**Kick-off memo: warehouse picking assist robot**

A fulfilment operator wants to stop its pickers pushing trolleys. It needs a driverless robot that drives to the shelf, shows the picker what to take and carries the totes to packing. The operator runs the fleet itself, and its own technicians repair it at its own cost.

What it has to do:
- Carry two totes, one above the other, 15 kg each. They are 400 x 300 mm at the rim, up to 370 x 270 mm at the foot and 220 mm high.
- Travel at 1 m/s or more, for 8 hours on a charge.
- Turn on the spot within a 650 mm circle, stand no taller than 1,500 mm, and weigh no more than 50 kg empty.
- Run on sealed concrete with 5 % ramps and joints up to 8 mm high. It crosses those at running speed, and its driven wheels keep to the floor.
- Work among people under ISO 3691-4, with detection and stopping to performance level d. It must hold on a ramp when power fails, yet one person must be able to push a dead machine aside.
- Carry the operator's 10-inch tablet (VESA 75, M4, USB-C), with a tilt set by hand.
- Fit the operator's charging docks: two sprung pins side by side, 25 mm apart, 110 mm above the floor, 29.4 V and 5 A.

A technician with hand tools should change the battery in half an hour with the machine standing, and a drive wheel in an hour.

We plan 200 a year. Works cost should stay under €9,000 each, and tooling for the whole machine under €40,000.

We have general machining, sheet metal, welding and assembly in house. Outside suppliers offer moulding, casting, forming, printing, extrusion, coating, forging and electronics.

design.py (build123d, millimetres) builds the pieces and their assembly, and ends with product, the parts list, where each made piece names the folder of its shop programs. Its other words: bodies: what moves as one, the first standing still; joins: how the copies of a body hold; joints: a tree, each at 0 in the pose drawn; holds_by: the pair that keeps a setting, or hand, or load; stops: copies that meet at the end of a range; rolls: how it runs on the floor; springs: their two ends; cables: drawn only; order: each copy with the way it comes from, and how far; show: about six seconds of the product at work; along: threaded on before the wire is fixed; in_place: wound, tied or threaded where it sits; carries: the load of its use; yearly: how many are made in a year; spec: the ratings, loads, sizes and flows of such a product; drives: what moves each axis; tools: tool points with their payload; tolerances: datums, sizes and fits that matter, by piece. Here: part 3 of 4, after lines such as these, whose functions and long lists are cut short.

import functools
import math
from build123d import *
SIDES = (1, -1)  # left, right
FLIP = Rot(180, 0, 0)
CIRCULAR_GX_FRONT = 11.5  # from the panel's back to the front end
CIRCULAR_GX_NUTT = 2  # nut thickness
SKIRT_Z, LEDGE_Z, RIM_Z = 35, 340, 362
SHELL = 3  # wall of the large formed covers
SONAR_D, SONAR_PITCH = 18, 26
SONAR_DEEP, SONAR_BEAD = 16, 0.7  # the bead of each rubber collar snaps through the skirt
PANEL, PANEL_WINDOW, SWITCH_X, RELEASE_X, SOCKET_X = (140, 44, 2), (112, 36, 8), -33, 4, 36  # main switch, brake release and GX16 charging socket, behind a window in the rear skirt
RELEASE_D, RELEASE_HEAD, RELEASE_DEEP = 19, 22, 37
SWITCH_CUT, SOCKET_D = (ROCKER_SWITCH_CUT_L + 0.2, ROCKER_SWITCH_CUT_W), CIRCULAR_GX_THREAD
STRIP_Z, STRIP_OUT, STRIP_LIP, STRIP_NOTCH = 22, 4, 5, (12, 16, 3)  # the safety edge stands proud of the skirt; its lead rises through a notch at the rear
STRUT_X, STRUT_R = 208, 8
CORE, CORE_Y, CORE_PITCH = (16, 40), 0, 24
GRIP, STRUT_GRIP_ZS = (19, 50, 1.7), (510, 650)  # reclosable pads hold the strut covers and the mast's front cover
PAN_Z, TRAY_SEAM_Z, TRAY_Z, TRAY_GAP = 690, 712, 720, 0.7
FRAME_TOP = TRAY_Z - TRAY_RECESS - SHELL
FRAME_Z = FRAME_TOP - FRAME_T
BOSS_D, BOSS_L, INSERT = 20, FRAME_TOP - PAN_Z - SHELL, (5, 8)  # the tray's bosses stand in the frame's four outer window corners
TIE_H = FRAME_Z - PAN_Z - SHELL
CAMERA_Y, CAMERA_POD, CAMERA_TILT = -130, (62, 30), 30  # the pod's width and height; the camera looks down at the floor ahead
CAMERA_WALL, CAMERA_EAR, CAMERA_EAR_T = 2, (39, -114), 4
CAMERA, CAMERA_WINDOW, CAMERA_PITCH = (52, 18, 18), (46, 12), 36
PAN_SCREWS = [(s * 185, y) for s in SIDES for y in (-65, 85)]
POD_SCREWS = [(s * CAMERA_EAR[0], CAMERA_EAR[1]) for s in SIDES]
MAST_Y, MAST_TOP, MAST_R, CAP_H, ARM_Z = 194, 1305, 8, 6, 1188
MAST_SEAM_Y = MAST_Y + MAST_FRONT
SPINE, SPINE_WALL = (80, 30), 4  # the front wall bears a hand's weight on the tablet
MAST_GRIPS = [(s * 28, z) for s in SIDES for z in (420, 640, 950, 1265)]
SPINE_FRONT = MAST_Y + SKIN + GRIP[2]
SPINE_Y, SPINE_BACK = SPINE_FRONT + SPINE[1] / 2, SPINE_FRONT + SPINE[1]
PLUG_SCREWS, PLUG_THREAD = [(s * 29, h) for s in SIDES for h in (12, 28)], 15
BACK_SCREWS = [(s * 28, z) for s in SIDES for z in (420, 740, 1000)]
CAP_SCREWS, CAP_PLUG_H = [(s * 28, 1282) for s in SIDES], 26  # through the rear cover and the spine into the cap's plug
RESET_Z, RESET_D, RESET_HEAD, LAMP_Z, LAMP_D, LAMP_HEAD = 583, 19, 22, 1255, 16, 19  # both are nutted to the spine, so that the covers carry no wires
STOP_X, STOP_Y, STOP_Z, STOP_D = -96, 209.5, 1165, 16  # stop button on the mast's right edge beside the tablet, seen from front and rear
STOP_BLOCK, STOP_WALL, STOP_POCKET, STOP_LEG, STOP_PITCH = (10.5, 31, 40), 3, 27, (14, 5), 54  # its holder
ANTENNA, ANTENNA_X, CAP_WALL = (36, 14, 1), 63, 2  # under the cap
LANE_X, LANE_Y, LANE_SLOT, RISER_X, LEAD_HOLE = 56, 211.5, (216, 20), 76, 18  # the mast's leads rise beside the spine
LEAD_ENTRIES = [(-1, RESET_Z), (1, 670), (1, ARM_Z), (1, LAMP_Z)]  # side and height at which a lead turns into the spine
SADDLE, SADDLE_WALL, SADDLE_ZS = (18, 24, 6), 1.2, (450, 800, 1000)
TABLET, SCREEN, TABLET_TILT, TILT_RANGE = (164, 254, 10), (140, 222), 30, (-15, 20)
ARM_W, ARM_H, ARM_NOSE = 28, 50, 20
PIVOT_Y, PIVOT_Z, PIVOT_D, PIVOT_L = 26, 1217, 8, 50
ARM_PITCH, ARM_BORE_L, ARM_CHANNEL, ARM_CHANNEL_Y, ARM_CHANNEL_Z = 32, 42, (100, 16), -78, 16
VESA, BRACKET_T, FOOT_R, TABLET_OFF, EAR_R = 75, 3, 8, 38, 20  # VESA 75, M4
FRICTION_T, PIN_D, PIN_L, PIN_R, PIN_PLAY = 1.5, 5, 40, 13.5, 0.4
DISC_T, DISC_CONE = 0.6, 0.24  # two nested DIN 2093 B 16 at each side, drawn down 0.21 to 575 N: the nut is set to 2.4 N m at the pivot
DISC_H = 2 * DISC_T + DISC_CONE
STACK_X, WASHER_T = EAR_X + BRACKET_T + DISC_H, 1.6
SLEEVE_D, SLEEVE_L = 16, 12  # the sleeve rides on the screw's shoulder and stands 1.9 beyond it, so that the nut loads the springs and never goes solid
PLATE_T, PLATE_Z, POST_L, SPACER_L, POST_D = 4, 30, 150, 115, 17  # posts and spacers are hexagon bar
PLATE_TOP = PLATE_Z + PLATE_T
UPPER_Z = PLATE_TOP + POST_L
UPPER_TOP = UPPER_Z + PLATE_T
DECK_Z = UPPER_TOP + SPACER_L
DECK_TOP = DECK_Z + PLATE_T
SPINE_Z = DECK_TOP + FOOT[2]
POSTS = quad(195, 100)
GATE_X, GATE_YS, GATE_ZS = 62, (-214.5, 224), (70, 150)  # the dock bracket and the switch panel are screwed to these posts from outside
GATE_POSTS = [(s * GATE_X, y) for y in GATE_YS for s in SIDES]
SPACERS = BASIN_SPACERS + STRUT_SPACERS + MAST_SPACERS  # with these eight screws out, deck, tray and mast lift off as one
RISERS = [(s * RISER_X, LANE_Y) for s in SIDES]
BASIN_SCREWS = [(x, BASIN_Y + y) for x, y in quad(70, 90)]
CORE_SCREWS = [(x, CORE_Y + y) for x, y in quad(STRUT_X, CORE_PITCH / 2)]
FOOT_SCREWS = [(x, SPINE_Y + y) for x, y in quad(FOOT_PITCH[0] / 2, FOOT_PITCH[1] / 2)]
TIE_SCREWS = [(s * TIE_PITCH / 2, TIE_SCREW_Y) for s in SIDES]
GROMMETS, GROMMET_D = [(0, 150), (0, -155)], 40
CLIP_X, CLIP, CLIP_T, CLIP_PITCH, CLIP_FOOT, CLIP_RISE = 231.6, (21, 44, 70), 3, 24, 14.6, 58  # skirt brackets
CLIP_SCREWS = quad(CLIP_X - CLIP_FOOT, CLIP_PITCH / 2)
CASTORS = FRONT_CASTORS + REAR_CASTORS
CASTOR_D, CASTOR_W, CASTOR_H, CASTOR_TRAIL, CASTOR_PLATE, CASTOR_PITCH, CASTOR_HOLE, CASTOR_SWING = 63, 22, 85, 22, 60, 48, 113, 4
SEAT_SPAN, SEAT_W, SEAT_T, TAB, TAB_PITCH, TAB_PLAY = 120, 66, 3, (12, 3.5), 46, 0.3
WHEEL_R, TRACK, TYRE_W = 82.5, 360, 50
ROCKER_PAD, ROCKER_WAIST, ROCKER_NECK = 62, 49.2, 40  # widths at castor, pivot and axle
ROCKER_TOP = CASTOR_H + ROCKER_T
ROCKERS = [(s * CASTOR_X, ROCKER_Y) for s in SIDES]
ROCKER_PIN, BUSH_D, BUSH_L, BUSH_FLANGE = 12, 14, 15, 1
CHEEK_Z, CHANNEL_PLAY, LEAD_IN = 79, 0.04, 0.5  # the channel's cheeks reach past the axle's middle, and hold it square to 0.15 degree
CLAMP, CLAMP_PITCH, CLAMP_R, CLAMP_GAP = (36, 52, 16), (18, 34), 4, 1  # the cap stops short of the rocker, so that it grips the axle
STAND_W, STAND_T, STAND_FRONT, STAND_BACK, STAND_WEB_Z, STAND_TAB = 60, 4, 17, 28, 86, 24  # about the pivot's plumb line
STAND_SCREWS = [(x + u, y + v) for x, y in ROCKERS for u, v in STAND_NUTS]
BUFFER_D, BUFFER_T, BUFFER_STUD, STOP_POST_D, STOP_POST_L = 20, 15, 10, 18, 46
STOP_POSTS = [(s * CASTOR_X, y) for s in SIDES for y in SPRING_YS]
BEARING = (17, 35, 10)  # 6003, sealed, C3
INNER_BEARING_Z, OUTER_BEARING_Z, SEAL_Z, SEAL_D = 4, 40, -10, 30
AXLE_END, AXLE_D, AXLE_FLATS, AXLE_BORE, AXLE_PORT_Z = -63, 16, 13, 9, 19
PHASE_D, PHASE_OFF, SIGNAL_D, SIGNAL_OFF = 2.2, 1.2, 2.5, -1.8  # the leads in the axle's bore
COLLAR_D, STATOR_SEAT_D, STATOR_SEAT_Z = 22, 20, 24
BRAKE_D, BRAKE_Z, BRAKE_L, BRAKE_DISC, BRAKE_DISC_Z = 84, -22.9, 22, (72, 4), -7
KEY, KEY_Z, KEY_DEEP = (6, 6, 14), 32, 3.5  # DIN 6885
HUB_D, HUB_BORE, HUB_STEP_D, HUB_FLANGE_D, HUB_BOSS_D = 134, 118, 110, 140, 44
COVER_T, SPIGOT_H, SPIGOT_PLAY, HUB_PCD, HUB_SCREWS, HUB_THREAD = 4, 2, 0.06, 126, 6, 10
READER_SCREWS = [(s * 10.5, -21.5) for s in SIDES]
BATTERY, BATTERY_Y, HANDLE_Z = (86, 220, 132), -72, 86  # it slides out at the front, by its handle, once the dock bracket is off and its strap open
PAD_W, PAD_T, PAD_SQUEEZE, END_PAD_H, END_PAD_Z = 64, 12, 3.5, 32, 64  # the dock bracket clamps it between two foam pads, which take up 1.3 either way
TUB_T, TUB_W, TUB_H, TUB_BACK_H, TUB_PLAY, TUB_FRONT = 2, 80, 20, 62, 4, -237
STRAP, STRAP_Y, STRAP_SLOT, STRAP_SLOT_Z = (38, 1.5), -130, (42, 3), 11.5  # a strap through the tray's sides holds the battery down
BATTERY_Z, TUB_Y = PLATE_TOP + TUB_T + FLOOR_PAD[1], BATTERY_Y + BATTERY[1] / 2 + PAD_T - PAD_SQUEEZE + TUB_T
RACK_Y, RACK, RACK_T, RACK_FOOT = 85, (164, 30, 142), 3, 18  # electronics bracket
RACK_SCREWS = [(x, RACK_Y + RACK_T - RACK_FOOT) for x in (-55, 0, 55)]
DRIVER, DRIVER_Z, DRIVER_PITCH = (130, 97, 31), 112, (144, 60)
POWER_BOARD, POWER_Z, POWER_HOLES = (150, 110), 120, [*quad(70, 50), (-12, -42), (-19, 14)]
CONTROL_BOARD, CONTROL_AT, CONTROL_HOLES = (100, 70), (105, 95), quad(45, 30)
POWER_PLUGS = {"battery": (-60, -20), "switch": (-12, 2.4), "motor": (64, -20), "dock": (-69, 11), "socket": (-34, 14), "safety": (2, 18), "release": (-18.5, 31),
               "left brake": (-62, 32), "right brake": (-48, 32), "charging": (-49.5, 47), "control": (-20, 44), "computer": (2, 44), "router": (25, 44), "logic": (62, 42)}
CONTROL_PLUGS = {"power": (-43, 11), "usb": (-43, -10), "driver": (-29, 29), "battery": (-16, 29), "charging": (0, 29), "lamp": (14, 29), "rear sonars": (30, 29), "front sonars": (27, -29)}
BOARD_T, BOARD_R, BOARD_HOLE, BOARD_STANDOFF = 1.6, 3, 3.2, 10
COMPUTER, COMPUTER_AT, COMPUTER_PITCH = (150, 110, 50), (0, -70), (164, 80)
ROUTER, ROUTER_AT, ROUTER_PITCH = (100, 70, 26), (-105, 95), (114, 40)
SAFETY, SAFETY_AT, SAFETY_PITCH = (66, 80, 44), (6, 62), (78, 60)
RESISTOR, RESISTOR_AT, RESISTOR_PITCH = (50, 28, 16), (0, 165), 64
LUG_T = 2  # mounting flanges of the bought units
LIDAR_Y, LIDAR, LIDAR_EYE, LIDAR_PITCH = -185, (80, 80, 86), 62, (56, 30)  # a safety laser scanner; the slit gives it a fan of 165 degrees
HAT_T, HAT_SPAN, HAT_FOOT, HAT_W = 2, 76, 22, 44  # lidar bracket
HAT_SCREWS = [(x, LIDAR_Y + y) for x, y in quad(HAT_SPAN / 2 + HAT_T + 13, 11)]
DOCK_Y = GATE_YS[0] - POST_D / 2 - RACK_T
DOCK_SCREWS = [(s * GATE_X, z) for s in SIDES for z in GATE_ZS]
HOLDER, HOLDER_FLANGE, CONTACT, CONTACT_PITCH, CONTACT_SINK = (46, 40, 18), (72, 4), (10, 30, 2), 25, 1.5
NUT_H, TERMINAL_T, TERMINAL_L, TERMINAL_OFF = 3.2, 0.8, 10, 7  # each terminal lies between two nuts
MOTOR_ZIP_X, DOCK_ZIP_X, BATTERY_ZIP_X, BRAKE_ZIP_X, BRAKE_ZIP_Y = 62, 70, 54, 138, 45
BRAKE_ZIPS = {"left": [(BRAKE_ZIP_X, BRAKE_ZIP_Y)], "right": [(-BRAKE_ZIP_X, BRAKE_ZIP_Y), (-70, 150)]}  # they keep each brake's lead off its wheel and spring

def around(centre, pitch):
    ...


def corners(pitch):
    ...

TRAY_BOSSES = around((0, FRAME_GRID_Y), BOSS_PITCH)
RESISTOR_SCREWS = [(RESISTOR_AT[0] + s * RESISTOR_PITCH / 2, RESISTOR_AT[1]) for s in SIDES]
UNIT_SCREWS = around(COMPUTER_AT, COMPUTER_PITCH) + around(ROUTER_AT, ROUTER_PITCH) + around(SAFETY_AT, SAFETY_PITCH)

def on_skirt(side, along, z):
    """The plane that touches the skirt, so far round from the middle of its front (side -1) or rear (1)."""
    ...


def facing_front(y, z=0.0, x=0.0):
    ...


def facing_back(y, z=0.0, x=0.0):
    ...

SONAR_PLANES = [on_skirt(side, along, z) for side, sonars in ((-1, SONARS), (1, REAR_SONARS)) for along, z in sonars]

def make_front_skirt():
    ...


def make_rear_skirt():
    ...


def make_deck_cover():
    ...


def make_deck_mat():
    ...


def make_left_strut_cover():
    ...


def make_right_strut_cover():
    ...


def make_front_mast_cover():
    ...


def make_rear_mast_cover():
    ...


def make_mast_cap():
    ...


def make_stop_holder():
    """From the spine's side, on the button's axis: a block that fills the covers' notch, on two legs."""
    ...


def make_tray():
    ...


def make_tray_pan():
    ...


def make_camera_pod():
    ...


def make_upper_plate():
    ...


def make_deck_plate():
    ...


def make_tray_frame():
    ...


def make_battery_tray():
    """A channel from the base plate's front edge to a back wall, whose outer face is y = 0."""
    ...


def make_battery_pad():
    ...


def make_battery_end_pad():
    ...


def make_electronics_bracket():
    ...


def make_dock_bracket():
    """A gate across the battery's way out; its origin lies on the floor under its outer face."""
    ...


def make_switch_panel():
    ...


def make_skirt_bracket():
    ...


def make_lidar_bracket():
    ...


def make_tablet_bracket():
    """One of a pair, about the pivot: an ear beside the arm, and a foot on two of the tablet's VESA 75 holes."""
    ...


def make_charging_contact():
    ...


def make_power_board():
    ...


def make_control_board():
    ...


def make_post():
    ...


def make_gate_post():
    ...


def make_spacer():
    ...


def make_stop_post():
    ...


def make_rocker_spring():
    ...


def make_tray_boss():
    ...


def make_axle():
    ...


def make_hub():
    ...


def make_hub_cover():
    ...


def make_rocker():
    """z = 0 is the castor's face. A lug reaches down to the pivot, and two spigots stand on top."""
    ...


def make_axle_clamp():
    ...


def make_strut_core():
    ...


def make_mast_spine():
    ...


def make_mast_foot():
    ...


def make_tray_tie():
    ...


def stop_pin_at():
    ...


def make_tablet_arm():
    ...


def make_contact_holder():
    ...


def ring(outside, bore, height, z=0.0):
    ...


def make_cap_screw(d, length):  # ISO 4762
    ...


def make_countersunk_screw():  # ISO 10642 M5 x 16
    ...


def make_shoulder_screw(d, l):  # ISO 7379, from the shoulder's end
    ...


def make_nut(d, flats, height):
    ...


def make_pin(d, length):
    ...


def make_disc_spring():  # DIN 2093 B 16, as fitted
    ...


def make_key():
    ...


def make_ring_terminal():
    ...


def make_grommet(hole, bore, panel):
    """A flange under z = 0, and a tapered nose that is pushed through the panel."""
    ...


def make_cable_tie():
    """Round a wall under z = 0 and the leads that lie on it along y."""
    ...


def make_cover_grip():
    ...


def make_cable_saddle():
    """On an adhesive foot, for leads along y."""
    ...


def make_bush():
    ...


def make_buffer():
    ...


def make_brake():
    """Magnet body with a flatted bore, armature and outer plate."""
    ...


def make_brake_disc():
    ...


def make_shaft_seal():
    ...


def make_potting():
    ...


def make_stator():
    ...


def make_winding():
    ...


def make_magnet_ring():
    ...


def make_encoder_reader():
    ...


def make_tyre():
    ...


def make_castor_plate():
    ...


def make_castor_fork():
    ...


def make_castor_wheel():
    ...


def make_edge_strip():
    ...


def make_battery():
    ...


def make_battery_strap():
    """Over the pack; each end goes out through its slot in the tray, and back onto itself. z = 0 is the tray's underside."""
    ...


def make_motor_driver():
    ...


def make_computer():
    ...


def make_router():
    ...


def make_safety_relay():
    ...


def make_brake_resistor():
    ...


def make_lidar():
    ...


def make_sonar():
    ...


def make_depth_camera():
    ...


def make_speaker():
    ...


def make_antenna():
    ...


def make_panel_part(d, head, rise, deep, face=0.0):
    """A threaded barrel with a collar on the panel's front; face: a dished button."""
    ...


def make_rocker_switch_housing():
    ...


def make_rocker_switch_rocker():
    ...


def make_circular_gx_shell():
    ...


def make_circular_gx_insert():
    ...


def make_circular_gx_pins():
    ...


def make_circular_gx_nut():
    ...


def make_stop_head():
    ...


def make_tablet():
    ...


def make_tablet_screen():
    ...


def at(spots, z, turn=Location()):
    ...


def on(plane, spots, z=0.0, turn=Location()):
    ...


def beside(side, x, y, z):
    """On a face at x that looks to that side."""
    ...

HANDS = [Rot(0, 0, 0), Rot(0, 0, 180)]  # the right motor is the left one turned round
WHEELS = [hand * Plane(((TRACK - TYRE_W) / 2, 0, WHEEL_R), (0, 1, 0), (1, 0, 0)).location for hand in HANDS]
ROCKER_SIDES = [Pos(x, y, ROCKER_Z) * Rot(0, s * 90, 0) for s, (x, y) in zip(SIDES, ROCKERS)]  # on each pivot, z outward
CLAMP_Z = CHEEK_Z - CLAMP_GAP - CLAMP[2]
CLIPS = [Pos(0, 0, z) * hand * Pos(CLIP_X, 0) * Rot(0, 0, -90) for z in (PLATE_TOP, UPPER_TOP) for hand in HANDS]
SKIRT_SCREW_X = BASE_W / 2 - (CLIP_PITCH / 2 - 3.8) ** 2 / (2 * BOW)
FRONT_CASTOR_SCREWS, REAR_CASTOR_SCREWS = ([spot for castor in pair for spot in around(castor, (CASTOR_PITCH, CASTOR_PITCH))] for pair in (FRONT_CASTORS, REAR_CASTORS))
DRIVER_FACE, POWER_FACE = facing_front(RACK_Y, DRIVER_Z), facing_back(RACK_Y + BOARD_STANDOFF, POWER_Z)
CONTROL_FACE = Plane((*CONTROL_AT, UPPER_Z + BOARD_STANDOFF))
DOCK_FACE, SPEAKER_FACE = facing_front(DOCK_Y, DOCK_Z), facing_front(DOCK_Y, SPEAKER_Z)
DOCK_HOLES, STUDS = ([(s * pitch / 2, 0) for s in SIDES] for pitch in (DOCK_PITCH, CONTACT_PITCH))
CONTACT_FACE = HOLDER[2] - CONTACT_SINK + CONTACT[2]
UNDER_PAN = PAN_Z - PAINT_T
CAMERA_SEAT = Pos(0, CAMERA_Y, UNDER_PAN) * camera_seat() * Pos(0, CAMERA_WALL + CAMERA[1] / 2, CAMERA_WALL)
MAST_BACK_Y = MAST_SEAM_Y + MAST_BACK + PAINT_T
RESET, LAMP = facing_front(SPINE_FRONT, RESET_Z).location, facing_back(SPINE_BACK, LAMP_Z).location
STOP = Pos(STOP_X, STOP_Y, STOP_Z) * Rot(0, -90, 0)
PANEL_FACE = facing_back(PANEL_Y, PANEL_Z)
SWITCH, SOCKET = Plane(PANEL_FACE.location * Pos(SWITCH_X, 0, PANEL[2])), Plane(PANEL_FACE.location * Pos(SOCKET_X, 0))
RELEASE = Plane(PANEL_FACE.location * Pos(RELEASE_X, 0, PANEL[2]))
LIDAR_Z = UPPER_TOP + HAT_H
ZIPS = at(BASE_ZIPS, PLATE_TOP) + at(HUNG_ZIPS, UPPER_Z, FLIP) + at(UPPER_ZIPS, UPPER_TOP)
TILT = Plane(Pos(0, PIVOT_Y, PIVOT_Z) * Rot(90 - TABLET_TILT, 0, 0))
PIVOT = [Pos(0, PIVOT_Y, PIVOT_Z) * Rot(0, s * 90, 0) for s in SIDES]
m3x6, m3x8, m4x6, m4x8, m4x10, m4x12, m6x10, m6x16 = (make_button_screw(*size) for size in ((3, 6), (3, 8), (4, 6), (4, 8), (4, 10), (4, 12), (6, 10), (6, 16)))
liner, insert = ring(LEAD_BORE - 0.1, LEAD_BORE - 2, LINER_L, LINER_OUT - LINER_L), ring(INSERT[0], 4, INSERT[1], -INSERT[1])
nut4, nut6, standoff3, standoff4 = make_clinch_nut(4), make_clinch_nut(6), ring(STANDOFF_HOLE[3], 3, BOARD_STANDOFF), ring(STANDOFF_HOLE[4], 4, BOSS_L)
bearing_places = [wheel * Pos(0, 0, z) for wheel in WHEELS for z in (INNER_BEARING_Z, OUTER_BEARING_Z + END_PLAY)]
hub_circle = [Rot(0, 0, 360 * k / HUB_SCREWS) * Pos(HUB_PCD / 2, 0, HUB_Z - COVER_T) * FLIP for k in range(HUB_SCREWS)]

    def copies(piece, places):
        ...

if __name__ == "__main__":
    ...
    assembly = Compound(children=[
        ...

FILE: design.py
        Pos(0, TUB_Y, PLATE_TOP) * make_battery_tray(),  # Battery tray-1
        *copies(nut6, at(REAR_CASTOR_SCREWS, CASTOR_H + SEAT_T)),  # Castor nut
        *copies(nut6, at(STAND_SCREWS, UPPER_Z - STAND_T, FLIP)),  # Stand nut
        *copies(make_rocker(), [Pos(x, 0, CASTOR_H) for x, y in ROCKERS]),  # Rocker
        *copies(make_bush(), [side * end * Pos(0, 0, ROCKER_WAIST / 2) for side in ROCKER_SIDES for end in (Pos(), FLIP)]),  # Bush
        *copies(make_shoulder_screw(ROCKER_PIN, STAND_W), [side * Pos(0, 0, -STAND_W / 2) for side in ROCKER_SIDES]),  # Rocker pin
        *copies(ring(20, 10.5, 2), [side * FLIP * Pos(0, 0, STAND_W / 2) for side in ROCKER_SIDES]),  # Rocker washer
        *copies(make_nut(10, 16, 11.4), [side * FLIP * Pos(0, 0, STAND_W / 2 + 2) for side in ROCKER_SIDES]),  # Rocker nut
        *copies(make_castor_plate(), at(CASTORS, CASTOR_H)),  # Castor plate
        *copies(make_castor_fork(), at(CASTORS, CASTOR_H)),  # Castor fork
        *copies(make_castor_wheel(), at(CASTORS, CASTOR_H)),  # Castor wheel
        *copies(m6x16, at(FRONT_CASTOR_SCREWS, CASTOR_H - 2, FLIP)),  # Front castor screw
        *copies(m6x10, at(REAR_CASTOR_SCREWS, CASTOR_H - 2, FLIP)),  # Castor screw
        Pos(0, 0, STRIP_Z) * make_edge_strip(),  # Edge strip-1
        *copies(make_post(), at(POSTS, PLATE_TOP)),  # Post
        *copies(make_gate_post(), at(GATE_POSTS, PLATE_TOP)),  # Gate post
        *copies(m6x16, at(POSTS + GATE_POSTS, PLATE_Z, FLIP)),  # Base screw
        *copies(make_axle_clamp(), [Pos(x, 0, CLAMP_Z) for x, y in ROCKERS]),  # Axle clamp
        *copies(make_cap_screw(6, 30), [place for x, y in ROCKERS for place in at(around((x, 0), CLAMP_PITCH), CLAMP_Z, FLIP)]),  # Clamp screw
        *copies(make_axle(), WHEELS),  # Axle
        *copies(make_potting(), WHEELS),  # Axle potting
        *copies(make_key(), [wheel * facing_back(STATOR_SEAT_D / 2 - KEY_DEEP, KEY_Z).location * Rot(0, 0, 90) for wheel in WHEELS]),  # Key
        *copies(make_stator(), WHEELS),  # Stator
        *copies(make_winding(), WHEELS),  # Stator winding
        *copies(make_encoder_reader(), WHEELS),  # Encoder reader
        *copies(m3x6, [wheel * place for wheel in WHEELS for place in at(READER_SCREWS, STATOR_SEAT_Z - LUG_T, FLIP)]),  # Reader screw
        *copies(ring(22.8, BEARING[0], BEARING[2]), bearing_places),  # Bearing inner ring
        *copies(ring(BEARING[1], 23, BEARING[2]), bearing_places),  # Bearing outer ring
        *copies(make_hub(), WHEELS),  # Hub
        *copies(make_magnet_ring(), WHEELS),  # Magnet ring
        *copies(make_tyre(), WHEELS),  # Tyre
        *copies(make_hub_cover(), WHEELS),  # Hub cover
        *copies(ring(HUB_BOSS_D + 10, HUB_BOSS_D + 0.06, 4, INNER_BEARING_Z + BEARING[2] - 4), WHEELS),  # Encoder ring
        *copies(make_shaft_seal(), [wheel * Pos(0, 0, SEAL_Z) for wheel in WHEELS]),  # Shaft seal
        *copies(make_cap_screw(4, 12), [wheel * place for wheel in WHEELS for place in hub_circle]),  # Hub screw
        *copies(make_brake(), WHEELS),  # Brake
        *copies(make_brake_disc(), WHEELS),  # Brake disc
        Pos(0, BATTERY_Y, PLATE_TOP + TUB_T) * make_battery_pad(),  # Battery pad-1

        *copies(make_battery_end_pad(), [Pos(0, BATTERY_Y) * hand * facing_back(BATTERY[1] / 2 - PAD_SQUEEZE, END_PAD_Z).location for hand in HANDS]),  # Battery end pad
        Pos(0, BATTERY_Y, BATTERY_Z) * make_battery(),  # Battery-1
        Pos(0, STRAP_Y, PLATE_TOP) * make_battery_strap(),  # Battery strap-1
        Pos(0, RACK_Y + RACK_T, PLATE_TOP) * make_electronics_bracket(),  # Electronics bracket-1
        *copies(nut4, at(RACK_SCREWS, PLATE_TOP + RACK_T) + on(DRIVER_FACE, corners(DRIVER_PITCH), -RACK_T, FLIP)),  # Bracket nut
        *copies(m4x10, at(RACK_SCREWS, PLATE_Z, FLIP)),  # Bracket screw
        DRIVER_FACE.location * make_motor_driver(),  # Motor driver-1
        *copies(m4x8, on(DRIVER_FACE, corners(DRIVER_PITCH), LUG_T)),  # Driver screw
        *copies(standoff3, on(POWER_FACE, POWER_HOLES, -BOARD_STANDOFF) + on(CONTROL_FACE, CONTROL_HOLES, -BOARD_STANDOFF)),  # Board standoff
        POWER_FACE.location * make_power_board(),  # Power board-1
        CONTROL_FACE.location * make_control_board(),  # Control board-1
        *copies(m3x8, on(POWER_FACE, POWER_HOLES, BOARD_T) + on(CONTROL_FACE, CONTROL_HOLES, BOARD_T)),  # Board screw
        Pos(*RESISTOR_AT, PLATE_TOP) * make_brake_resistor(),  # Brake resistor-1
        *copies(m4x6, at(RESISTOR_SCREWS, PLATE_TOP + LUG_T)),  # Resistor screw
        Pos(0, DOCK_Y) * Rot(0, 0, 180) * make_dock_bracket(),  # Dock bracket-1
        *copies(nut4, on(DOCK_FACE, DOCK_HOLES, -RACK_T, FLIP) + on(SPEAKER_FACE, DOCK_HOLES, -RACK_T, FLIP)),  # Dock nut
        *copies(m4x12, on(facing_front(DOCK_Y), DOCK_SCREWS)),  # Dock screw
        PANEL_FACE.location * make_switch_panel(),  # Switch panel-1
        *copies(m4x12, on(PANEL_FACE, [(s * GATE_X, 0) for s in SIDES], PANEL[2])),  # Panel screw
        DOCK_FACE.location * make_contact_holder(),  # Contact holder-1
        *copies(m4x10, on(DOCK_FACE, DOCK_HOLES, HOLDER_FLANGE[1])),  # Holder screw
        *copies(make_charging_contact(), on(DOCK_FACE, STUDS, CONTACT_FACE - CONTACT[2])),  # Charging contact
        *copies(make_pin(4, 30), on(DOCK_FACE, STUDS, CONTACT_FACE, FLIP)),  # Contact stud
        *copies(make_nut(4, 7, NUT_H), on(DOCK_FACE, STUDS, 0, FLIP)),  # Contact nut
        *copies(make_ring_terminal(), on(DOCK_FACE, STUDS, -NUT_H, Rot(0, 180, 0))),  # Ring terminal
        *copies(make_nut(4, 7, 5), on(DOCK_FACE, STUDS, -NUT_H - TERMINAL_T, FLIP)),  # Terminal nut
        SPEAKER_FACE.location * make_speaker(),  # Speaker-1
        *copies(m4x8, on(SPEAKER_FACE, DOCK_HOLES, LUG_T)),  # Speaker screw
        *copies(make_skirt_bracket(), CLIPS),  # Skirt bracket
        *copies(nut4, [clip * facing_front(-CLIP_T, CLIP_RISE, s * CLIP_PITCH / 2).location for clip in CLIPS for s in SIDES]),  # Skirt nut
        *copies(m4x8, at(CLIP_SCREWS, PLATE_TOP + CLIP_T) + at(CLIP_SCREWS, UPPER_TOP + CLIP_T)),  # Skirt bracket screw
        Pos(0, 0, UPPER_Z) * make_upper_plate(),  # Upper plate-1
        *copies(m6x16, at(POSTS + GATE_POSTS + STAND_SCREWS, UPPER_TOP)),  # Upper screw
        *copies(make_stop_post(), at(STOP_POSTS, UPPER_Z - STOP_POST_L)),  # Stop post
        *copies(m6x16, at(STOP_POSTS, UPPER_TOP)),  # Stop post screw
        *copies(make_buffer(), at(STOP_POSTS, UPPER_Z - STOP_POST_L)),  # Buffer
        *copies(make_rocker_spring(), at(STOP_POSTS, ROCKER_TOP)),  # Rocker spring
        *copies(make_grommet(GROMMET_D, GROMMET_D - 8, PLATE_T), at(GROMMETS, UPPER_TOP, FLIP)),  # Grommet
        *copies(make_spacer(), at(SPACERS, UPPER_TOP)),  # Spacer
        *copies(m6x16, at(SPACERS, UPPER_Z, FLIP)),  # Spacer screw
        Pos(*COMPUTER_AT, UPPER_TOP) * make_computer(),  # Computer-1
        Pos(*ROUTER_AT, UPPER_TOP) * make_router(),  # Router-1
        Pos(*SAFETY_AT, UPPER_TOP) * make_safety_relay(),  # Safety relay-1
        *copies(m4x6, at(UNIT_SCREWS, UPPER_TOP + LUG_T)),  # Unit screw
        Pos(0, LIDAR_Y, UPPER_TOP) * make_lidar_bracket(),  # Lidar bracket-1
        *copies(m4x6, at(HAT_SCREWS, UPPER_TOP + HAT_T)),  # Lidar bracket screw
        Pos(0, LIDAR_Y, LIDAR_Z) * make_lidar(),  # Lidar-1
        *copies(m4x8, at(around((0, LIDAR_Y), LIDAR_PITCH), LIDAR_Z - HAT_T, FLIP)),  # Lidar screw
        Pos(0, 0, DECK_Z) * make_deck_plate(),  # Deck plate-1
        *copies(m6x16, at(SPACERS, DECK_TOP)),  # Deck screw
        *copies(make_strut_core(), [Pos(s * STRUT_X, CORE_Y, DECK_TOP) for s in SIDES]),  # Strut core
        Pos(0, SPINE_Y, DECK_TOP) * make_mast_foot(),  # Mast foot-1
        *copies(m6x16, at(CORE_SCREWS + FOOT_SCREWS, DECK_Z, FLIP)),  # Foot screw
        Pos(0, SPINE_Y, SPINE_Z) * make_mast_spine(),  # Mast spine-1
        *copies(m6x16, [facing_back(SPINE_BACK, SPINE_Z + h, x).location for x, h in PLUG_SCREWS]),  # Spine screw
        *copies(make_grommet(LEAD_HOLE, LEAD_HOLE - 4, SPINE_WALL), at(RISERS, DECK_TOP, FLIP) + [beside(s, s * SPINE[0] / 2, SPINE_Y, z) * FLIP for s, z in LEAD_ENTRIES]),  # Lead grommet
        *copies(make_cable_saddle(), [beside(s, s * SPINE[0] / 2, LANE_Y, z) for s in SIDES for z in SADDLE_ZS]),  # Cable saddle
        *copies(make_cable_tie(), ZIPS),  # Cable tie
        Pos(0, 0, SKIRT_Z) * make_front_skirt(),  # Front skirt-1
        Pos(0, 0, SKIRT_Z) * make_rear_skirt(),  # Rear skirt-1
        *copies(m4x10, [clip * facing_back(SKIRT_SCREW_X - CLIP_X, CLIP_RISE, s * CLIP_PITCH / 2).location for clip in CLIPS for s in SIDES]),  # Skirt screw
        *copies(make_sonar(), [plane.location for plane in SONAR_PLANES]),  # Sonar
        SWITCH.location * make_rocker_switch_housing(),  # Main switch-1
        SWITCH.location * make_rocker_switch_rocker(),  # Main switch rocker-1
        RELEASE.location * make_panel_part(RELEASE_D, RELEASE_HEAD, 2, RELEASE_DEEP, 14.5),  # Brake release button-1
        RELEASE.offset(-PANEL[2]).location * FLIP * make_nut(RELEASE_D, 22, 3),  # Brake release nut-1
        SOCKET.location * make_circular_gx_shell(),  # Charging socket-1
        SOCKET.location * make_circular_gx_insert(),  # Charging socket insert-1
        SOCKET.location * make_circular_gx_pins(),  # Charging socket pins-1
        SOCKET.offset(PANEL[2] - 2).location * make_circular_gx_nut(),  # Charging socket nut-1
        Pos(0, 0, LEDGE_Z) * make_deck_cover(),  # Deck cover-1
        *copies(m4x8, at(BASIN_SCREWS, DECK_TOP + SHELL)),  # Deck cover screw
        Pos(0, 0, DECK_TOP + SHELL) * make_deck_mat(),  # Deck mat-1
        *copies(make_left_strut_cover(), [Pos(s * STRUT_X, 0, RIM_Z) * Rot(0, 0, -90) for s in SIDES]),  # Left strut cover
        *copies(make_right_strut_cover(), [Pos(s * STRUT_X, 0, RIM_Z) * Rot(0, 0, 90) for s in SIDES]),  # Right strut cover
        *copies(make_cover_grip(), [facing_front(SPINE_FRONT, z, x).location for x, z in MAST_GRIPS] + [beside(s, hand * STRUT_X + s * CORE[0] / 2, CORE_Y, z) for s in SIDES for hand in SIDES for z in STRUT_GRIP_ZS]),  # Cover grip
        Pos(0, MAST_SEAM_Y, RIM_Z) * Rot(0, 0, 180) * make_front_mast_cover(),  # Front mast cover-1
        RESET * make_panel_part(RESET_D, RESET_HEAD, 6, 20, 14.5),  # Reset button-1
        RESET * Pos(0, 0, -SPINE_WALL) * FLIP * make_nut(RESET_D, 22, 3),  # Reset nut-1
        *copies(make_antenna(), at([(s * ANTENNA_X, STOP_Y) for s in SIDES], MAST_TOP - CAP_WALL, FLIP)),  # Antenna
        Pos(0, MAST_SEAM_Y, RIM_Z) * make_rear_mast_cover(),  # Rear mast cover-1
        *copies(m4x8, [facing_back(MAST_BACK_Y, z, x).location for x, z in BACK_SCREWS]),  # Mast cover screw
        *copies(m4x12, [facing_back(MAST_BACK_Y, z, x).location for x, z in CAP_SCREWS]),  # Cap screw
        Pos(-SPINE[0] / 2, STOP_Y, STOP_Z) * make_stop_holder(),  # Stop holder-1
        *copies(m4x10, [beside(-1, -SPINE[0] / 2 - STOP_LEG[1], STOP_Y, STOP_Z + s * STOP_PITCH / 2) for s in SIDES]),  # Stop holder screw
        STOP * make_panel_part(STOP_D, 20, 5, 20),  # Emergency stop button-1
        STOP * Pos(0, 0, 5) * make_stop_head(),  # Emergency stop head-1
        STOP * Pos(0, 0, -STOP_WALL) * FLIP * make_nut(STOP_D, 19, 2.5),  # Emergency stop nut-1
        LAMP * make_panel_part(LAMP_D, LAMP_HEAD, 4.5, 18),  # Status lamp-1
        LAMP * Pos(0, 0, -SPINE_WALL) * FLIP * make_nut(LAMP_D, 19, 2.5),  # Status lamp nut-1
        Pos(0, MAST_SEAM_Y, MAST_TOP - CAP_H) * make_mast_cap(),  # Mast cap-1
        *copies(insert, [facing_back(SPINE_BACK - SPINE_WALL, z, x).location for x, z in CAP_SCREWS]),  # Cap insert
        Pos(0, SPINE_FRONT, FRAME_Z - TIE_H / 2) * make_tray_tie(),  # Tray tie-1
        *copies(m6x16, [facing_back(SPINE_FRONT + SPINE_WALL, FRAME_Z - TIE_H / 2, x).location for x, y in TIE_SCREWS]),  # Tie screw
        *copies(liner, [facing_back(SPINE_FRONT, z).location for z in (FRAME_Z - TIE_H / 2, ARM_Z)]),  # Lead liner
        Pos(0, 0, PAN_Z) * make_tray_pan(),  # Tray pan-1
        Pos(0, 0, FRAME_Z) * make_tray_frame(),  # Tray frame-1
        *copies(standoff4, at(PAN_SCREWS + POD_SCREWS, FRAME_TOP, FLIP)),  # Pan standoff
        *copies(make_countersunk_screw(), at(CORE_SCREWS + TIE_SCREWS, FRAME_TOP)),  # Frame screw
        *copies(m4x12, at(PAN_SCREWS, UNDER_PAN, FLIP) + at(POD_SCREWS, UNDER_PAN - CAMERA_EAR_T, FLIP)),  # Pan screw
        Pos(0, CAMERA_Y, UNDER_PAN) * make_camera_pod(),  # Camera pod-1
        CAMERA_SEAT * make_depth_camera(),  # Depth camera-1
        *copies(m3x8, on(Plane(CAMERA_SEAT), [(s * CAMERA_PITCH / 2, 0) for s in SIDES], -CAMERA_WALL, FLIP)),  # Camera screw
        Pos(0, 0, TRAY_SEAM_Z) * make_tray(),  # Tray-1
        *copies(make_tray_boss(), at(TRAY_BOSSES, FRAME_TOP - BOSS_L)),  # Tray boss
        *copies(insert, at(TRAY_BOSSES, FRAME_TOP - BOSS_L, FLIP)),  # Boss insert
        *copies(m4x12, at(TRAY_BOSSES, UNDER_PAN, FLIP)),  # Tray screw
        Pos(0, SPINE_FRONT, ARM_Z) * make_tablet_arm(),  # Tablet arm-1
        *copies(m6x16, [facing_back(SPINE_FRONT + SPINE_WALL, ARM_Z + s * ARM_PITCH / 2).location for s in SIDES]),  # Arm screw
        Pos(-PIN_L / 2, *stop_pin_at()) * Rot(0, 90, 0) * make_pin(PIN_D, PIN_L),  # Stop pin-1
        *copies(ring(20, PIVOT_D + 0.2, FRICTION_T), [side * Pos(0, 0, ARM_W / 2) for side in PIVOT]),  # Friction washer
        *copies(make_tablet_bracket(), [TILT.location * hand for hand in HANDS]),  # Tablet bracket
        *copies(make_disc_spring(), [side * Pos(0, 0, STACK_X - DISC_H + nested) for side in PIVOT for nested in (0, DISC_T)]),  # Disc spring
        PIVOT[0] * Pos(0, 0, STACK_X - PIVOT_L) * make_shoulder_screw(PIVOT_D, PIVOT_L),  # Pivot screw-1
        PIVOT[1] * Pos(0, 0, STACK_X) * ring(SLEEVE_D, PIVOT_D + 0.2, SLEEVE_L),  # Pivot sleeve-1
        PIVOT[1] * Pos(0, 0, STACK_X + SLEEVE_L) * ring(12, 6.4, WASHER_T),  # Pivot washer-1
        PIVOT[1] * Pos(0, 0, STACK_X + SLEEVE_L + WASHER_T) * make_nut(6, 10, 7),  # Pivot nut-1
        TILT.offset(TABLET_OFF).location * make_tablet(),  # Tablet-1
        TILT.offset(TABLET_OFF + TABLET[2]).location * make_tablet_screen(),  # Tablet screen-1
        *copies(m4x8, on(TILT, corners((VESA, VESA)), TABLET_OFF - BRACKET_T, FLIP)),  # Tablet screw
    ])


# ---------------------------------------------------------------- product

SILVER, PALE, BLACK, CASE = "#b4b6b8 paint", "#c9cbcc paint", "black paint", "black plastic"
X, Y, Z, LEFT, RIGHT, FRONT, REAR, BELOW = [1, 0, 0], [0, 1, 0], [0, 0, 1], [1, 0, 0], [-1, 0, 0], [0, -1, 0], [0, 1, 0], [0, 0, -1]
LOCKED, PATCHED = ", thread lock", ", nylon patch"  # liquid thread lock cracks ABS, so screws at plastics have a patch
DRIVES = (("left", 1, 1), ("right", 2, -1))  # name, number of its copies, side
TILT_OUT, TILT_IN = list(TILT.z_dir), list(-TILT.z_dir)


def made(name, material, finish):
    return {name: {"folder": name.lower().replace(" ", "_"), "material": material, "finish": finish}}


def bought(names, what, finish=None, material=None, grams=None, threads=None, flexible=False):
    entry = {"bought": what, "finish": finish, "material": material, "grams": grams, "threads": threads, "flexible": flexible}
    return {name: {key: value for key, value in entry.items() if value} for name in names.split(" + ")}


def tapped(d, pitch, spots, z0, z1, male=False):
    return [{"male": male, "d": d, "pitch": pitch, "from": [x, y, z0], "to": [x, y, z1]} for x, y in spots]


def panel_part(name, what, finish, grams, d, flats, height):
    return {**bought(name, what, finish, "PA6", grams, tapped(d, 1, [(0, 0)], 0, -12, male=True)),
            **bought(name.replace(" button", "") + " nut", f"thin panel nut M{d}x1, hexagon {flats}, {height} thick, brass", "nickel", "brass", None, tapped(d, 1, [(0, 0)], 0, height))}


def each(piece, last, first=1):
    return [f"{piece}-{n}" for n in range(first, last + 1)]


def lot(piece, n, size):
    """The n-th lot of size copies."""
    return each(piece, n * size, (n - 1) * size + 1)


def put(copies, way=Z, travel=30):
    return {"put": [copies] if isinstance(copies, str) else copies, "from": way, "travel": travel}


def group(name, first, *steps):
    return {"group": name, "steps": [{"put": [first] if isinstance(first, str) else first}, *steps]}


def joined(copies, to, how):
    return [[copy, to, how] for copy in copies]


def lead(d, finish, *route, start=("chassis", 0)):
    """A cable from corner to corner, with bends of over three diameters' radius. start: the body that holds its first end, and over how many bends."""
    route = [Vector(corner) for corner in route]
    ways = [(b - a).normalized() for a, b in zip(route, route[1:])]
    through = [(route[0], ways[0])]
    for corner, before, after in zip(route[1:], ways, ways[1:]):
        reach = 3.2 * d * math.tan(math.radians(before.get_angle(after)) / 2)
        through += [(corner - before * reach, before), (corner + after * reach, after)]
    through.append((route[-1], ways[-1]))
    return {"d": d, "finish": finish + " rubber", "through": [[start[0] if k <= 2 * start[1] else "chassis", [round(v, 2) for v in point], [round(v, 3) for v in way]] for k, (point, way) in enumerate(through)]}


def cores(d, colours, across, *route, tails=None, **held):
    """Single wires side by side along one route; across: the way from the first to the last where they start. tails: each one's own last corners."""
    route = [Vector(corner) for corner in route]
    ways = [(b - a).normalized() for a, b in zip(route, route[1:])]
    shifts = [Vector(across) * (d + 0.1)]
    for before, after in zip(ways, ways[1:] + ways[-1:]):
        shifts.append(shifts[-1] - before * shifts[-1].dot(before + after) / before.dot(before + after))
    return [lead(d, colour, *(corner + shift * (k - (len(colours) - 1) / 2) for corner, shift in zip(route, shifts)), *(tails[k] if tails else ()), **held) for k, colour in enumerate(colours)]


def power_plug(name, y, top=7):
    """The mouth of a plug on the power board, and the corner behind it at y."""
    mouth = POWER_FACE.from_local_coords((*POWER_PLUGS[name], BOARD_T + top))
    return mouth, (mouth.X, y, mouth.Z)


def control_plug(name, z, top=7):
    mouth = CONTROL_FACE.from_local_coords((*CONTROL_PLUGS[name], BOARD_T + top))
    return mouth, (mouth.X, mouth.Y, z)


def to_terminals(panel, spots, deep):
    return [[panel.from_local_coords((*spot, -deep - run)) for run in (15, 0)] for spot in spots]


def back(corners_out):
    return corners_out[::-1]


def motor_leads(name, s):
    """Out of the axle, round a loop that takes the rocker's travel, through a tie on the base plate, up to the driver; and from the brake, in a slack bow, through ties under the upper plate to the power board."""
    port, low, held = s * ((TRACK - TYRE_W) / 2 + AXLE_PORT_Z + 0.6), PLATE_TOP + 2, (f"{name} rocker", 1)
    brake_x, (plug, corner) = s * ((TRACK - TYRE_W) / 2 + BRAKE_Z + 6), power_plug(f"{name} brake", 120 if s > 0 else 172, 10)
    tied = [Vector(x, y + run, UPPER_Z - 2) for x, y in BRAKE_ZIPS[name] for run in (-10, 20)]

    def route(inside, off, x, out, z):
        return (port, 0, WHEEL_R + inside), (port, 0, WHEEL_R + off), (x, 0, WHEEL_R + off), (x, -45, WHEEL_R + off), (x, -45, low), (x, 25, low), (x, 25, z), (out, 45, z), (out, 67, z), (s * 70, 67, z)

    return [*cores(PHASE_D, ("yellow", "green", "blue"), Y, *route(30, PHASE_OFF, s * (MOTOR_ZIP_X - 1.4), s * 84, 126), start=held),
            lead(SIGNAL_D, "grey", *route(-18, SIGNAL_OFF, s * (MOTOR_ZIP_X + 3.5), s * 84, 102), start=held),
            lead(3, "orange", (brake_x, 0, WHEEL_R + BRAKE_D / 2 + 3), (brake_x, 0, 165), *tied, (tied[-1].X - s * 30, corner[1], plug.Z), corner, plug, start=(held[0], 0))]


def sonar_link(side, start, end):
    """From one sonar to the next, along the skirt's inner face."""
    (a, z0), (b, z1) = start, end
    gap = math.copysign(SONAR_PITCH / 2 + SONAR_D / 2 + 1.5, b - a)
    steps = 1 + int(abs(b - a - 2 * gap) / 40)
    return lead(3, "grey", *(on_skirt(side, a + gap + (b - a - 2 * gap) * k / steps, z0 + (z1 - z0) * k / steps).offset(-10).origin for k in range(steps + 1)))


def riser(s, dx, dy, z):
    """From the height z, through a grommet in the deck plate, to the lane beside the spine."""
    return (s * (RISER_X + dx), LANE_Y + dy, z), (s * (RISER_X + dx), LANE_Y + dy, 385), (s * (LANE_X + dx), LANE_Y + dy, 430)


def spine_entry(s, dx, dy, z):
    """Out of the lane, toward a grommet in the spine's side."""
    return (s * (LANE_X + dx), LANE_Y + dy, z - 75), (s * LANE_X, SPINE_Y, z - 35), (s * LANE_X, SPINE_Y, z)


def hub_motor_steps(name, n, s):  # the leads are drawn through the axle before it is potted, and the cover goes on with flange sealant
    out, inward = [s, 0, 0], [-s, 0, 0]
    bearings = [[f"Bearing inner ring-{k}", f"Bearing outer ring-{k}"] for k in (2 * n - 1, 2 * n)]  # each is pressed home by its outer ring, and then slides onto the axle
    return [group(f"{name} rotor", f"Hub-{n}", put(bearings[1], inward, 50), put(f"Magnet ring-{n}", inward, 40), put(f"Tyre-{n}", inward, 60)),
            group(f"{name} cover", f"Hub cover-{n}", put(bearings[0], out, 15), put(f"Encoder ring-{n}", out, 10), put(f"Shaft seal-{n}", inward, 15)),
            group(f"{name} motor", f"Axle-{n}", put(f"Key-{n}", Z, 10), put([f"Stator-{n}", f"Stator winding-{n}"], out, 50), put(f"Encoder reader-{n}", inward, 100),
                  put(lot("Reader screw", n, 2), inward, 15), put(f"@{name} cover", inward, 90),
                  put(f"@{name} rotor", out, 60),  # a screw press with a holder for each keeps rotor and axle in line against the magnets' pull
                  put(lot("Hub screw", n, HUB_SCREWS), inward, 20), put([f"Brake-{n}", f"Brake disc-{n}"], inward, 70), {"put": [f"Axle potting-{n}"], "in_place": "poured"}),
            put(f"@{name} motor", BELOW, 180), put(f"Axle clamp-{n}", BELOW, 70), put(lot("Clamp screw", n, 4), BELOW, 80)]


def rocker_steps(name, n, s):
    out, inward = [s, 0, 0], [-s, 0, 0]
    return [group(f"{name} rocker", f"Rocker-{n}", put(f"Bush-{2 * n - 1}", out, 20), put(f"Bush-{2 * n}", inward, 20)), put(f"@{name} rocker", FRONT, 280),
            put(f"Rocker pin-{n}", out, 90), put(f"Rocker washer-{n}", inward, 20), put(f"Rocker nut-{n}", inward, 20)]


def skirt_bracket_steps(n, s):
    return [group(f"skirt bracket {n}", f"Skirt bracket-{n}", put(lot("Skirt nut", n, 2), [-s, 0, 0], 10)), put(f"@skirt bracket {n}")]


CAMERA_SOCKET, CAMERA_BEND = (Plane(CAMERA_SEAT).from_local_coords((0, CAMERA[1] / 2 + run, CAMERA[2] / 2)) for run in (0, 14))
TIE_Z = FRAME_Z - TIE_H / 2
CHANNEL_WALLS = [[0, s * (AXLE_D + CHANNEL_PLAY) / 2, WHEEL_R - CASTOR_H] for s in SIDES]
TABLET_SOCKET = TILT.from_local_coords((0, -70, TABLET_OFF - 5))
SONAR_BACKS = [plane.from_local_coords((0, 0, -SONAR_DEEP)) for plane in SONAR_PLANES]
STATOR_NAME = "frameless outer-rotor BLDC motor, 24 V 200 W, 27 slots 30 poles, air gap 105 x 20, 5 N m rated, 12 peak, with Hall sensors"
BRAKE_NAME = "spring-applied hub brake 84 x 22, 4 N m, 24 V with power saver, 15 W to release and 2 W to hold"
ENCODER_NAME = "magnetic ring encoder, 4096 counts, 5 V"
CASTOR_NAME = "swivel castor 63 x 22, polyurethane, 40 kg, plate 60 x 60, ball races"
TABLET_NAME = "10.1 inch touch tablet with VESA 75 back, USB-C 5 V 8 W"
SWITCH_NAME = "rectangular rocker switch 32 x 25, cut-out 30.2 x 22.2, 1-pole, 16 A"
SOCKET_NAME = "GX aviation connector, 16 mm panel socket, 3 pins, 125 V, 7 A"
STOP_NAME = "emergency stop button, 16 mm, short body 20 deep, head 30, twist to release, 2 NC, 24 V 3 A"

product = {
    "name": "Warehouse picking assist robot",
    "yearly": 200,
    "pieces": {
        **made("Base plate", "mild steel S235", BLACK), **made("Castor seat", "mild steel S235", BLACK), **made("Battery tray", "mild steel S235", BLACK),
        **made("Upper plate", "aluminium 6061-T6", "aluminium"), **made("Deck plate", "aluminium 6061-T6", "aluminium"), **made("Tray frame", "aluminium 6061-T6", "aluminium"),
        **made("Post", "aluminium 6061-T6", "aluminium"), **made("Spacer", "aluminium 6061-T6", "aluminium"),
        **made("Gate post", "aluminium 6061-T6", "aluminium"), **made("Stop post", "aluminium 6061-T6", "aluminium"),
        **made("Rocker stand", "mild steel S235", BLACK), **made("Rocker", "aluminium 6061-T6", "aluminium"), **made("Axle clamp", "aluminium 6061-T6", "aluminium"),
        **made("Rocker spring", "spring steel", "blackened steel"),
        **made("Axle", "alloy steel 42CrMo4", "blackened steel"), **made("Hub", "aluminium 6061-T6", "aluminium"), **made("Hub cover", "aluminium 6061-T6", "aluminium"),
        **made("Battery pad", "rubber EPDM", "black rubber"), **made("Battery end pad", "foam", "black rubber"),
        **made("Electronics bracket", "aluminium 5052-H32", "aluminium"), **made("Switch panel", "stainless steel 304", "steel"), **made("Stop holder", "PA12", SILVER),
        **made("Dock bracket", "mild steel S235", "zinc steel"), **made("Skirt bracket", "mild steel S235", "zinc steel"), **made("Lidar bracket", "aluminium 5052-H32", "aluminium"),
        **made("Power board", "FR4", "green plastic"), **made("Control board", "FR4", "green plastic"),
        **made("Contact holder", "acetal (POM)", CASE), **made("Charging contact", "copper", "nickel"),
        **made("Strut core", "aluminium 6061-T6", "aluminium"), **made("Mast foot", "aluminium 6061-T6", "aluminium"), **made("Mast spine", "aluminium 6063-T6", "aluminium"),
        **made("Tray tie", "aluminium 6061-T6", "aluminium"), **made("Tablet arm", "aluminium 6061-T6", BLACK), **made("Tablet bracket", "structural steel S355", BLACK),
        **made("Front skirt", "ABS", SILVER), **made("Rear skirt", "ABS", SILVER), **made("Deck cover", "ABS", SILVER), **made("Deck mat", "rubber EPDM", "#77797b rubber"),
        **made("Left strut cover", "ABS", SILVER), **made("Right strut cover", "ABS", SILVER), **made("Front mast cover", "ABS", SILVER), **made("Rear mast cover", "ABS", SILVER),
        **made("Mast cap", "PA12", SILVER), **made("Tray", "ABS", PALE), **made("Tray boss", "ABS", CASE), **made("Tray pan", "ABS", SILVER), **made("Camera pod", "PA12", CASE),

        **bought("Castor nut + Stand nut", "CLINCH M6"), **bought("Bracket nut + Dock nut + Skirt nut", "CLINCH M4"),
        **bought("Board standoff", "STANDOFF M3x10"), **bought("Pan standoff", "STANDOFF M4x20"), **bought("Contact stud", "STUD M4x30"),
        **bought("Contact nut", "ISO4032 M4"), **bought("Terminal nut", "ISO10511 M4"), **bought("Boss insert + Cap insert", "INSERT M4x8"),
        **bought("Reader screw", "ISO7380 M3x6" + LOCKED), **bought("Board screw + Camera screw", "ISO7380 M3x8" + PATCHED),
        **bought("Resistor screw + Unit screw + Lidar bracket screw", "ISO7380 M4x6" + PATCHED),
        **bought("Driver screw + Speaker screw + Lidar screw + Skirt bracket screw + Deck cover screw + Mast cover screw + Tablet screw", "ISO7380 M4x8" + PATCHED),
        **bought("Bracket screw + Holder screw + Skirt screw + Stop holder screw", "ISO7380 M4x10" + PATCHED), **bought("Dock screw + Panel screw + Cap screw + Pan screw + Tray screw", "ISO7380 M4x12" + PATCHED),
        **bought("Castor screw", "ISO7380 M6x10" + LOCKED),
        **bought("Front castor screw + Base screw + Upper screw + Stop post screw + Spacer screw + Deck screw + Foot screw + Spine screw + Tie screw + Arm screw", "ISO7380 M6x16" + LOCKED),
        **bought("Hub screw", "ISO4762 M4x12" + LOCKED), **bought("Clamp screw", "ISO4762 M6x30" + LOCKED), **bought("Frame screw", "ISO10642 M5x16" + PATCHED),
        **bought("Stop pin", "ISO2338 5x40"), **bought("Pivot washer", "ISO7089 M6"), **bought("Pivot nut", "ISO7040 M6"),

        **bought("Pivot screw", "shoulder screw 8 x 50, M6, ISO 7379, 12.9", "blackened steel", "alloy steel 12.9", 27, tapped(6, 1, [(0, 0)], -2.6, -11, male=True)),
        **bought("Pivot sleeve", "steel spacer sleeve 8.2 x 16 x 12", "blackened steel", "free-cutting steel 11SMnPb30", 14),
        **bought("Rocker pin", "shoulder screw 12 x 60, M10, ISO 7379, 12.9", "blackened steel", "alloy steel 12.9", 76, tapped(10, 1.5, [(0, 0)], -3, -16, male=True)),
        **bought("Rocker washer", "ISO7089 M10"), **bought("Rocker nut", "ISO7040 M10"),
        **bought("Buffer", "rubber buffer 20 x 15, one stud M6 x 10, 55 Shore A", "black rubber", "rubber NR", 12, tapped(6, 1, [(0, 0)], 0, BUFFER_STUD, male=True)),
        **bought("Disc spring", "disc spring DIN 2093 B, 16 x 8.2 x 0.6, 410 N", "blackened steel", "spring steel", 0.7),
        **bought("Friction washer", "friction washer 8.2 x 20 x 1.5, phenolic", CASE, "phenolic laminate", 0.6),
        **bought("Key", "parallel key DIN6885 A 6 x 6 x 14, steel C45", "steel", "steel C45", 3.6),
        **bought("Bush", "flanged plain bush 12 x 14 x 15, flange 20, plastic", "#d9c66a plastic", "acetal (POM)", 1.1),
        **bought("Bearing inner ring + Bearing outer ring", "BEARING 6003"),
        **bought("Shaft seal", "rotary shaft seal 17 x 30 x 7, type A, nbr", "black rubber", "rubber NBR", 7.4),
        **bought("Stator", STATOR_NAME, "steel", "electrical steel M400-50A", 760, tapped(3, 0.5, READER_SCREWS, STATOR_SEAT_Z, STATOR_SEAT_Z + 4)),
        **bought("Stator winding", STATOR_NAME, "copper", "copper", 440), **bought("Magnet ring", STATOR_NAME, "nickel", "mild steel S235", 350),
        **bought("Encoder reader", ENCODER_NAME, CASE, "PA6", 4), **bought("Encoder ring", ENCODER_NAME, "dark grey plastic", "mild steel S235", 16),
        **bought("Brake", BRAKE_NAME, "zinc steel", "mild steel S235", 590), **bought("Brake disc", BRAKE_NAME, "dark grey plastic", "phenolic laminate", 30),
        **bought("Tyre", "solid polyurethane tyre 165 x 50, 90 Shore A, bore 134", "#3a3a3c rubber", "TPU", 400),
        **bought("Castor plate", CASTOR_NAME, "zinc steel", "mild steel S235", 85), **bought("Castor fork", CASTOR_NAME, "zinc steel", "mild steel S235", 150),
        **bought("Castor wheel", CASTOR_NAME, "#55575a rubber", "TPU", 95),
        **bought("Edge strip", "pressure-sensitive safety edge 15 x 12, for a 4 mm edge, made up as a ring, with an 8k2 end resistor", "black rubber", "rubber EPDM", 260),
        **bought("Grommet", "push-in rubber grommet for a 40 mm hole, 40 x 32, 4 mm panel", "black rubber", "rubber EPDM", 6),
        **bought("Lead grommet", "push-in rubber grommet for an 18 mm hole, 18 x 14, 4 mm panel", "black rubber", "rubber EPDM", 1.2),
        **bought("Cable saddle", "self-adhesive nylon wire saddle 18 x 24", "white plastic", "pa66", 1),
        **bought("Lead liner", "nylon tube 13 x 11, 20 long", "white plastic", "PA6", 0.8), **bought("Cable tie", "nylon cable tie 3.6 wide, 180 N, closed round a 4 mm wall and its leads", "white plastic", "pa66", 0.4, flexible=True),
        **bought("Axle potting", "neutral-cure silicone potting compound", "grey rubber", "silicone", 0.5),
        **bought("Cover grip", "pair of self-adhesive low-profile hook-and-loop pads 19 x 50, 1.7 thick when mated", CASE, "pa66", 1),
        **bought("Battery", "lithium-ion battery pack 25.9 V 24 Ah, 40 A peak, with BMS protection, thermistor and CAN", "#27508f plastic", "PVC", 4300),
        **bought("Battery strap", "hook-and-loop webbing strap 38 wide, 600 long", "black fabric", "fabric", 16),
        **bought("Safety relay", "configurable two-channel safety relay with speed monitor, PL d, in a flanged case, 24 V 3 W, supply -20/+25 %, for a laser scanner, a stop button and an 8k2 safety edge, "
                 "monitored reset, 2 force-guided outputs of 3 A with off-delay", "#e8c21a plastic", "PC-ABS", 260),
        **bought("Motor driver", "two-channel brushless servo driver 24 V, 15 A rated and 30 A peak a channel, CAN, quick-stop input, encoder and Hall outputs, brake chopper, separate logic supply", BLACK, "aluminium 6063-T6", 500),
        **bought("Brake resistor", "aluminium-clad brake resistor 10 ohm 50 W", "#c9a23c paint", "aluminium 6063-T6", 45),
        **bought("Computer", "fanless box computer 12 V 15 W, with a USB-C port that gives 3 A and an amplified audio output for 4 ohm", "dark grey paint", "aluminium 6063-T6", 1100),
        **bought("Router", "industrial Wi-Fi client router 12 V 4 W", "dark grey paint", "aluminium 6063-T6", 250),
        **bought("Antenna", "adhesive Wi-Fi antenna 2.4 and 5 GHz", CASE, "PET", 3),
        **bought("Lidar", "safety laser scanner, IEC 61496 type 3, PL d, 270 degrees, switched protective fields to 3 m, 80 ms, 2 OSSD outputs, range data to 25 m by Ethernet, 24 V 4 W, supply -20/+25 %",
                 CASE, "PC", 600, tapped(4, 0.7, corners(LIDAR_PITCH), 0, 8)),
        **bought("Depth camera", "stereo depth camera, USB 5 V 2 W", CASE, "aluminium 6063-T6", 35, tapped(3, 0.5, [(s * CAMERA_PITCH / 2, 0) for s in SIDES], 0, 8)),
        **bought("Sonar", "twin ultrasonic range sensor with push-in rubber collars, 5 V 0.1 W, RS485", "black rubber", "TPE", 14),
        **bought("Speaker", "boxed loudspeaker 4 ohm 3 W", CASE, "ABS", 25),
        **bought("Ring terminal", "flag crimp ring terminal M4, 2.5 mm2", "tin", "copper", 1.2),
        **bought("Tablet", TABLET_NAME, CASE, "PC-ABS", 540, tapped(4, 0.7, corners((VESA, VESA)), 0, 7)), **bought("Tablet screen", TABLET_NAME, "#dfe6ee plastic", "glass", 60),
        **bought("Main switch", SWITCH_NAME, CASE, "pa66", 10.1), **bought("Main switch rocker", SWITCH_NAME, CASE, "pa66", 3.4),
        **bought("Charging socket", SOCKET_NAME, "nickel", "zinc alloy, nickel plated", 9.6, tapped(SOCKET_D, 1, [(0, 0)], 0, CIRCULAR_GX_FRONT, male=True)),
        **bought("Charging socket insert", SOCKET_NAME, CASE, "phenolic", 1.2), **bought("Charging socket pins", SOCKET_NAME, "brass", "brass, silver plated", 1.36),
        **bought("Charging socket nut", SOCKET_NAME, "nickel", "brass, nickel plated", 1.4, tapped(SOCKET_D, 1, [(0, 0)], 2, 2 + CIRCULAR_GX_NUTT)),
        **panel_part("Reset button", "panel push button, 19 mm, raised collar, short body 20 deep, 1 NO, 24 V", CASE, 12, RESET_D, 22, 3),
        **panel_part("Brake release button", "panel push button, 19 mm, latching, flush, 37 deep, 2 changeover contacts, 24 V 5 A", CASE, 20, RELEASE_D, 22, 3),
        **panel_part("Emergency stop button", STOP_NAME, "#e8c21a plastic", 14, STOP_D, 19, 2.5), **bought("Emergency stop head", STOP_NAME, "#c0281e plastic", "PA6", 8),
        **panel_part("Status lamp", "LED status lamp, 16 mm, raised lens, short body 18 deep, blue, 5 V 0.1 W", "#9fc4ff plastic", 7, LAMP_D, 19, 2.5),
    },
    "bodies": {
        "chassis": ["Base plate-1"],
        **{f"{name} rocker": [f"{piece}-{n}" for piece in ("Rocker", "Axle clamp", "Axle", "Axle potting", "Key", "Stator", "Stator winding", "Encoder reader", "Brake", "Castor plate")]
           + lot("Bush", n, 2) + lot("Clamp screw", n, 4) + lot("Front castor screw", n, 4) + lot("Reader screw", n, 2) + lot("Bearing inner ring", n, 2) for name, n, s in DRIVES},
        **{f"{name} wheel": [f"{piece}-{n}" for piece in ("Hub", "Magnet ring", "Tyre", "Hub cover", "Encoder ring", "Shaft seal", "Brake disc")]
           + lot("Bearing outer ring", n, 2) + lot("Hub screw", n, HUB_SCREWS) for name, n, s in DRIVES},
        **{f"castor {part} {n}": [f"Castor {part}-{n}"] for part in ("fork", "wheel") for n in range(1, 5)},
        "tablet": [*each("Tablet bracket", 2), "Tablet-1", "Tablet screen-1", *each("Tablet screw", 4)],
    },
    "joins": [
        *joined(each("Castor seat", 2) + each("Rocker stand", 2) + ["Battery tray-1"], "Base plate-1", "weld"), ["Edge strip-1", "Base plate-1", "glue"],
        ["Battery pad-1", "Battery tray-1", "glue"], ["Battery strap-1", "Battery tray-1", "tie"], ["Battery end pad-1", "Battery tray-1", "glue"], ["Battery end pad-2", "Dock bracket-1", "glue"],
        *[join for n in range(1, 5) for join in joined(lot("Skirt nut", n, 2), f"Skirt bracket-{n}", "press")],
        *[join for name, n, s in DRIVES for join in joined(lot("Bush", n, 2), f"Rocker-{n}", "press")
          + joined(lot("Castor nut", n, 4), f"Castor seat-{n}", "press") + joined(lot("Stand nut", n, 2), f"Rocker stand-{n}", "press")
          + [[f"Stator-{n}", f"Axle-{n}", "press"], [f"Bearing outer ring-{2 * n - 1}", f"Hub cover-{n}", "press"], [f"Bearing outer ring-{2 * n}", f"Hub-{n}", "press"],
             [f"Shaft seal-{n}", f"Hub cover-{n}", "press"], [f"Encoder ring-{n}", f"Hub cover-{n}", "glue"], [f"Magnet ring-{n}", f"Hub-{n}", "glue"], [f"Tyre-{n}", f"Hub-{n}", "glue"],
             [f"Contact stud-{n}", f"Charging contact-{n}", "press"],  # self-clinching, like the nuts and standoffs: the sheet flows into a groove under a ribbed head
             [f"Axle potting-{n}", f"Axle-{n}", "glue"], [f"Antenna-{n}", "Mast cap-1", "glue"]]],
        *joined(each("Bracket nut", 7) + each("Board standoff", 6), "Electronics bracket-1", "press"), *joined(each("Board standoff", 10, 7), "Upper plate-1", "press"),
        *joined(each("Dock nut", 4), "Dock bracket-1", "press"), *joined(each("Pan standoff", 6), "Tray frame-1", "press"),
        *joined(each("Sonar", 4), "Front skirt-1", "snap"), *joined(each("Sonar", 6, 5), "Rear skirt-1", "snap"),
        ["Deck mat-1", "Deck cover-1", "glue"], ["Main switch-1", "Switch panel-1", "snap"],
        *joined(each("Grommet", 2), "Upper plate-1", "snap"), *joined(each("Lead grommet", 2), "Deck plate-1", "snap"), *joined(each("Lead grommet", 6, 3), "Mast spine-1", "snap"),
        *joined(["Charging socket-1", "Charging socket pins-1"], "Charging socket insert-1", "glue"),  # the socket is sold with its insert and pins fixed in it
        *joined(each("Tray boss", 4), "Tray-1", "glue"),
        *[[f"Boss insert-{n}", f"Tray boss-{n}", "press"] for n in range(1, 5)], *joined(each("Cap insert", 2), "Mast cap-1", "press"),  # melted in, so that the plastic flows into the knurl
        *joined(each("Cable tie", 2), "Base plate-1", "tie"), *joined(each("Cable tie", len(ZIPS), 3), "Upper plate-1", "tie"), *joined(each("Cable saddle", 6), "Mast spine-1", "glue"),
        # One pad of each pair sticks to the frame and one to the cover; they part under a firm pull, and press together again
        *joined(each("Cover grip", 8), "Mast spine-1", "glue"), *joined(each("Cover grip", 8), "Front mast cover-1", "glue"),
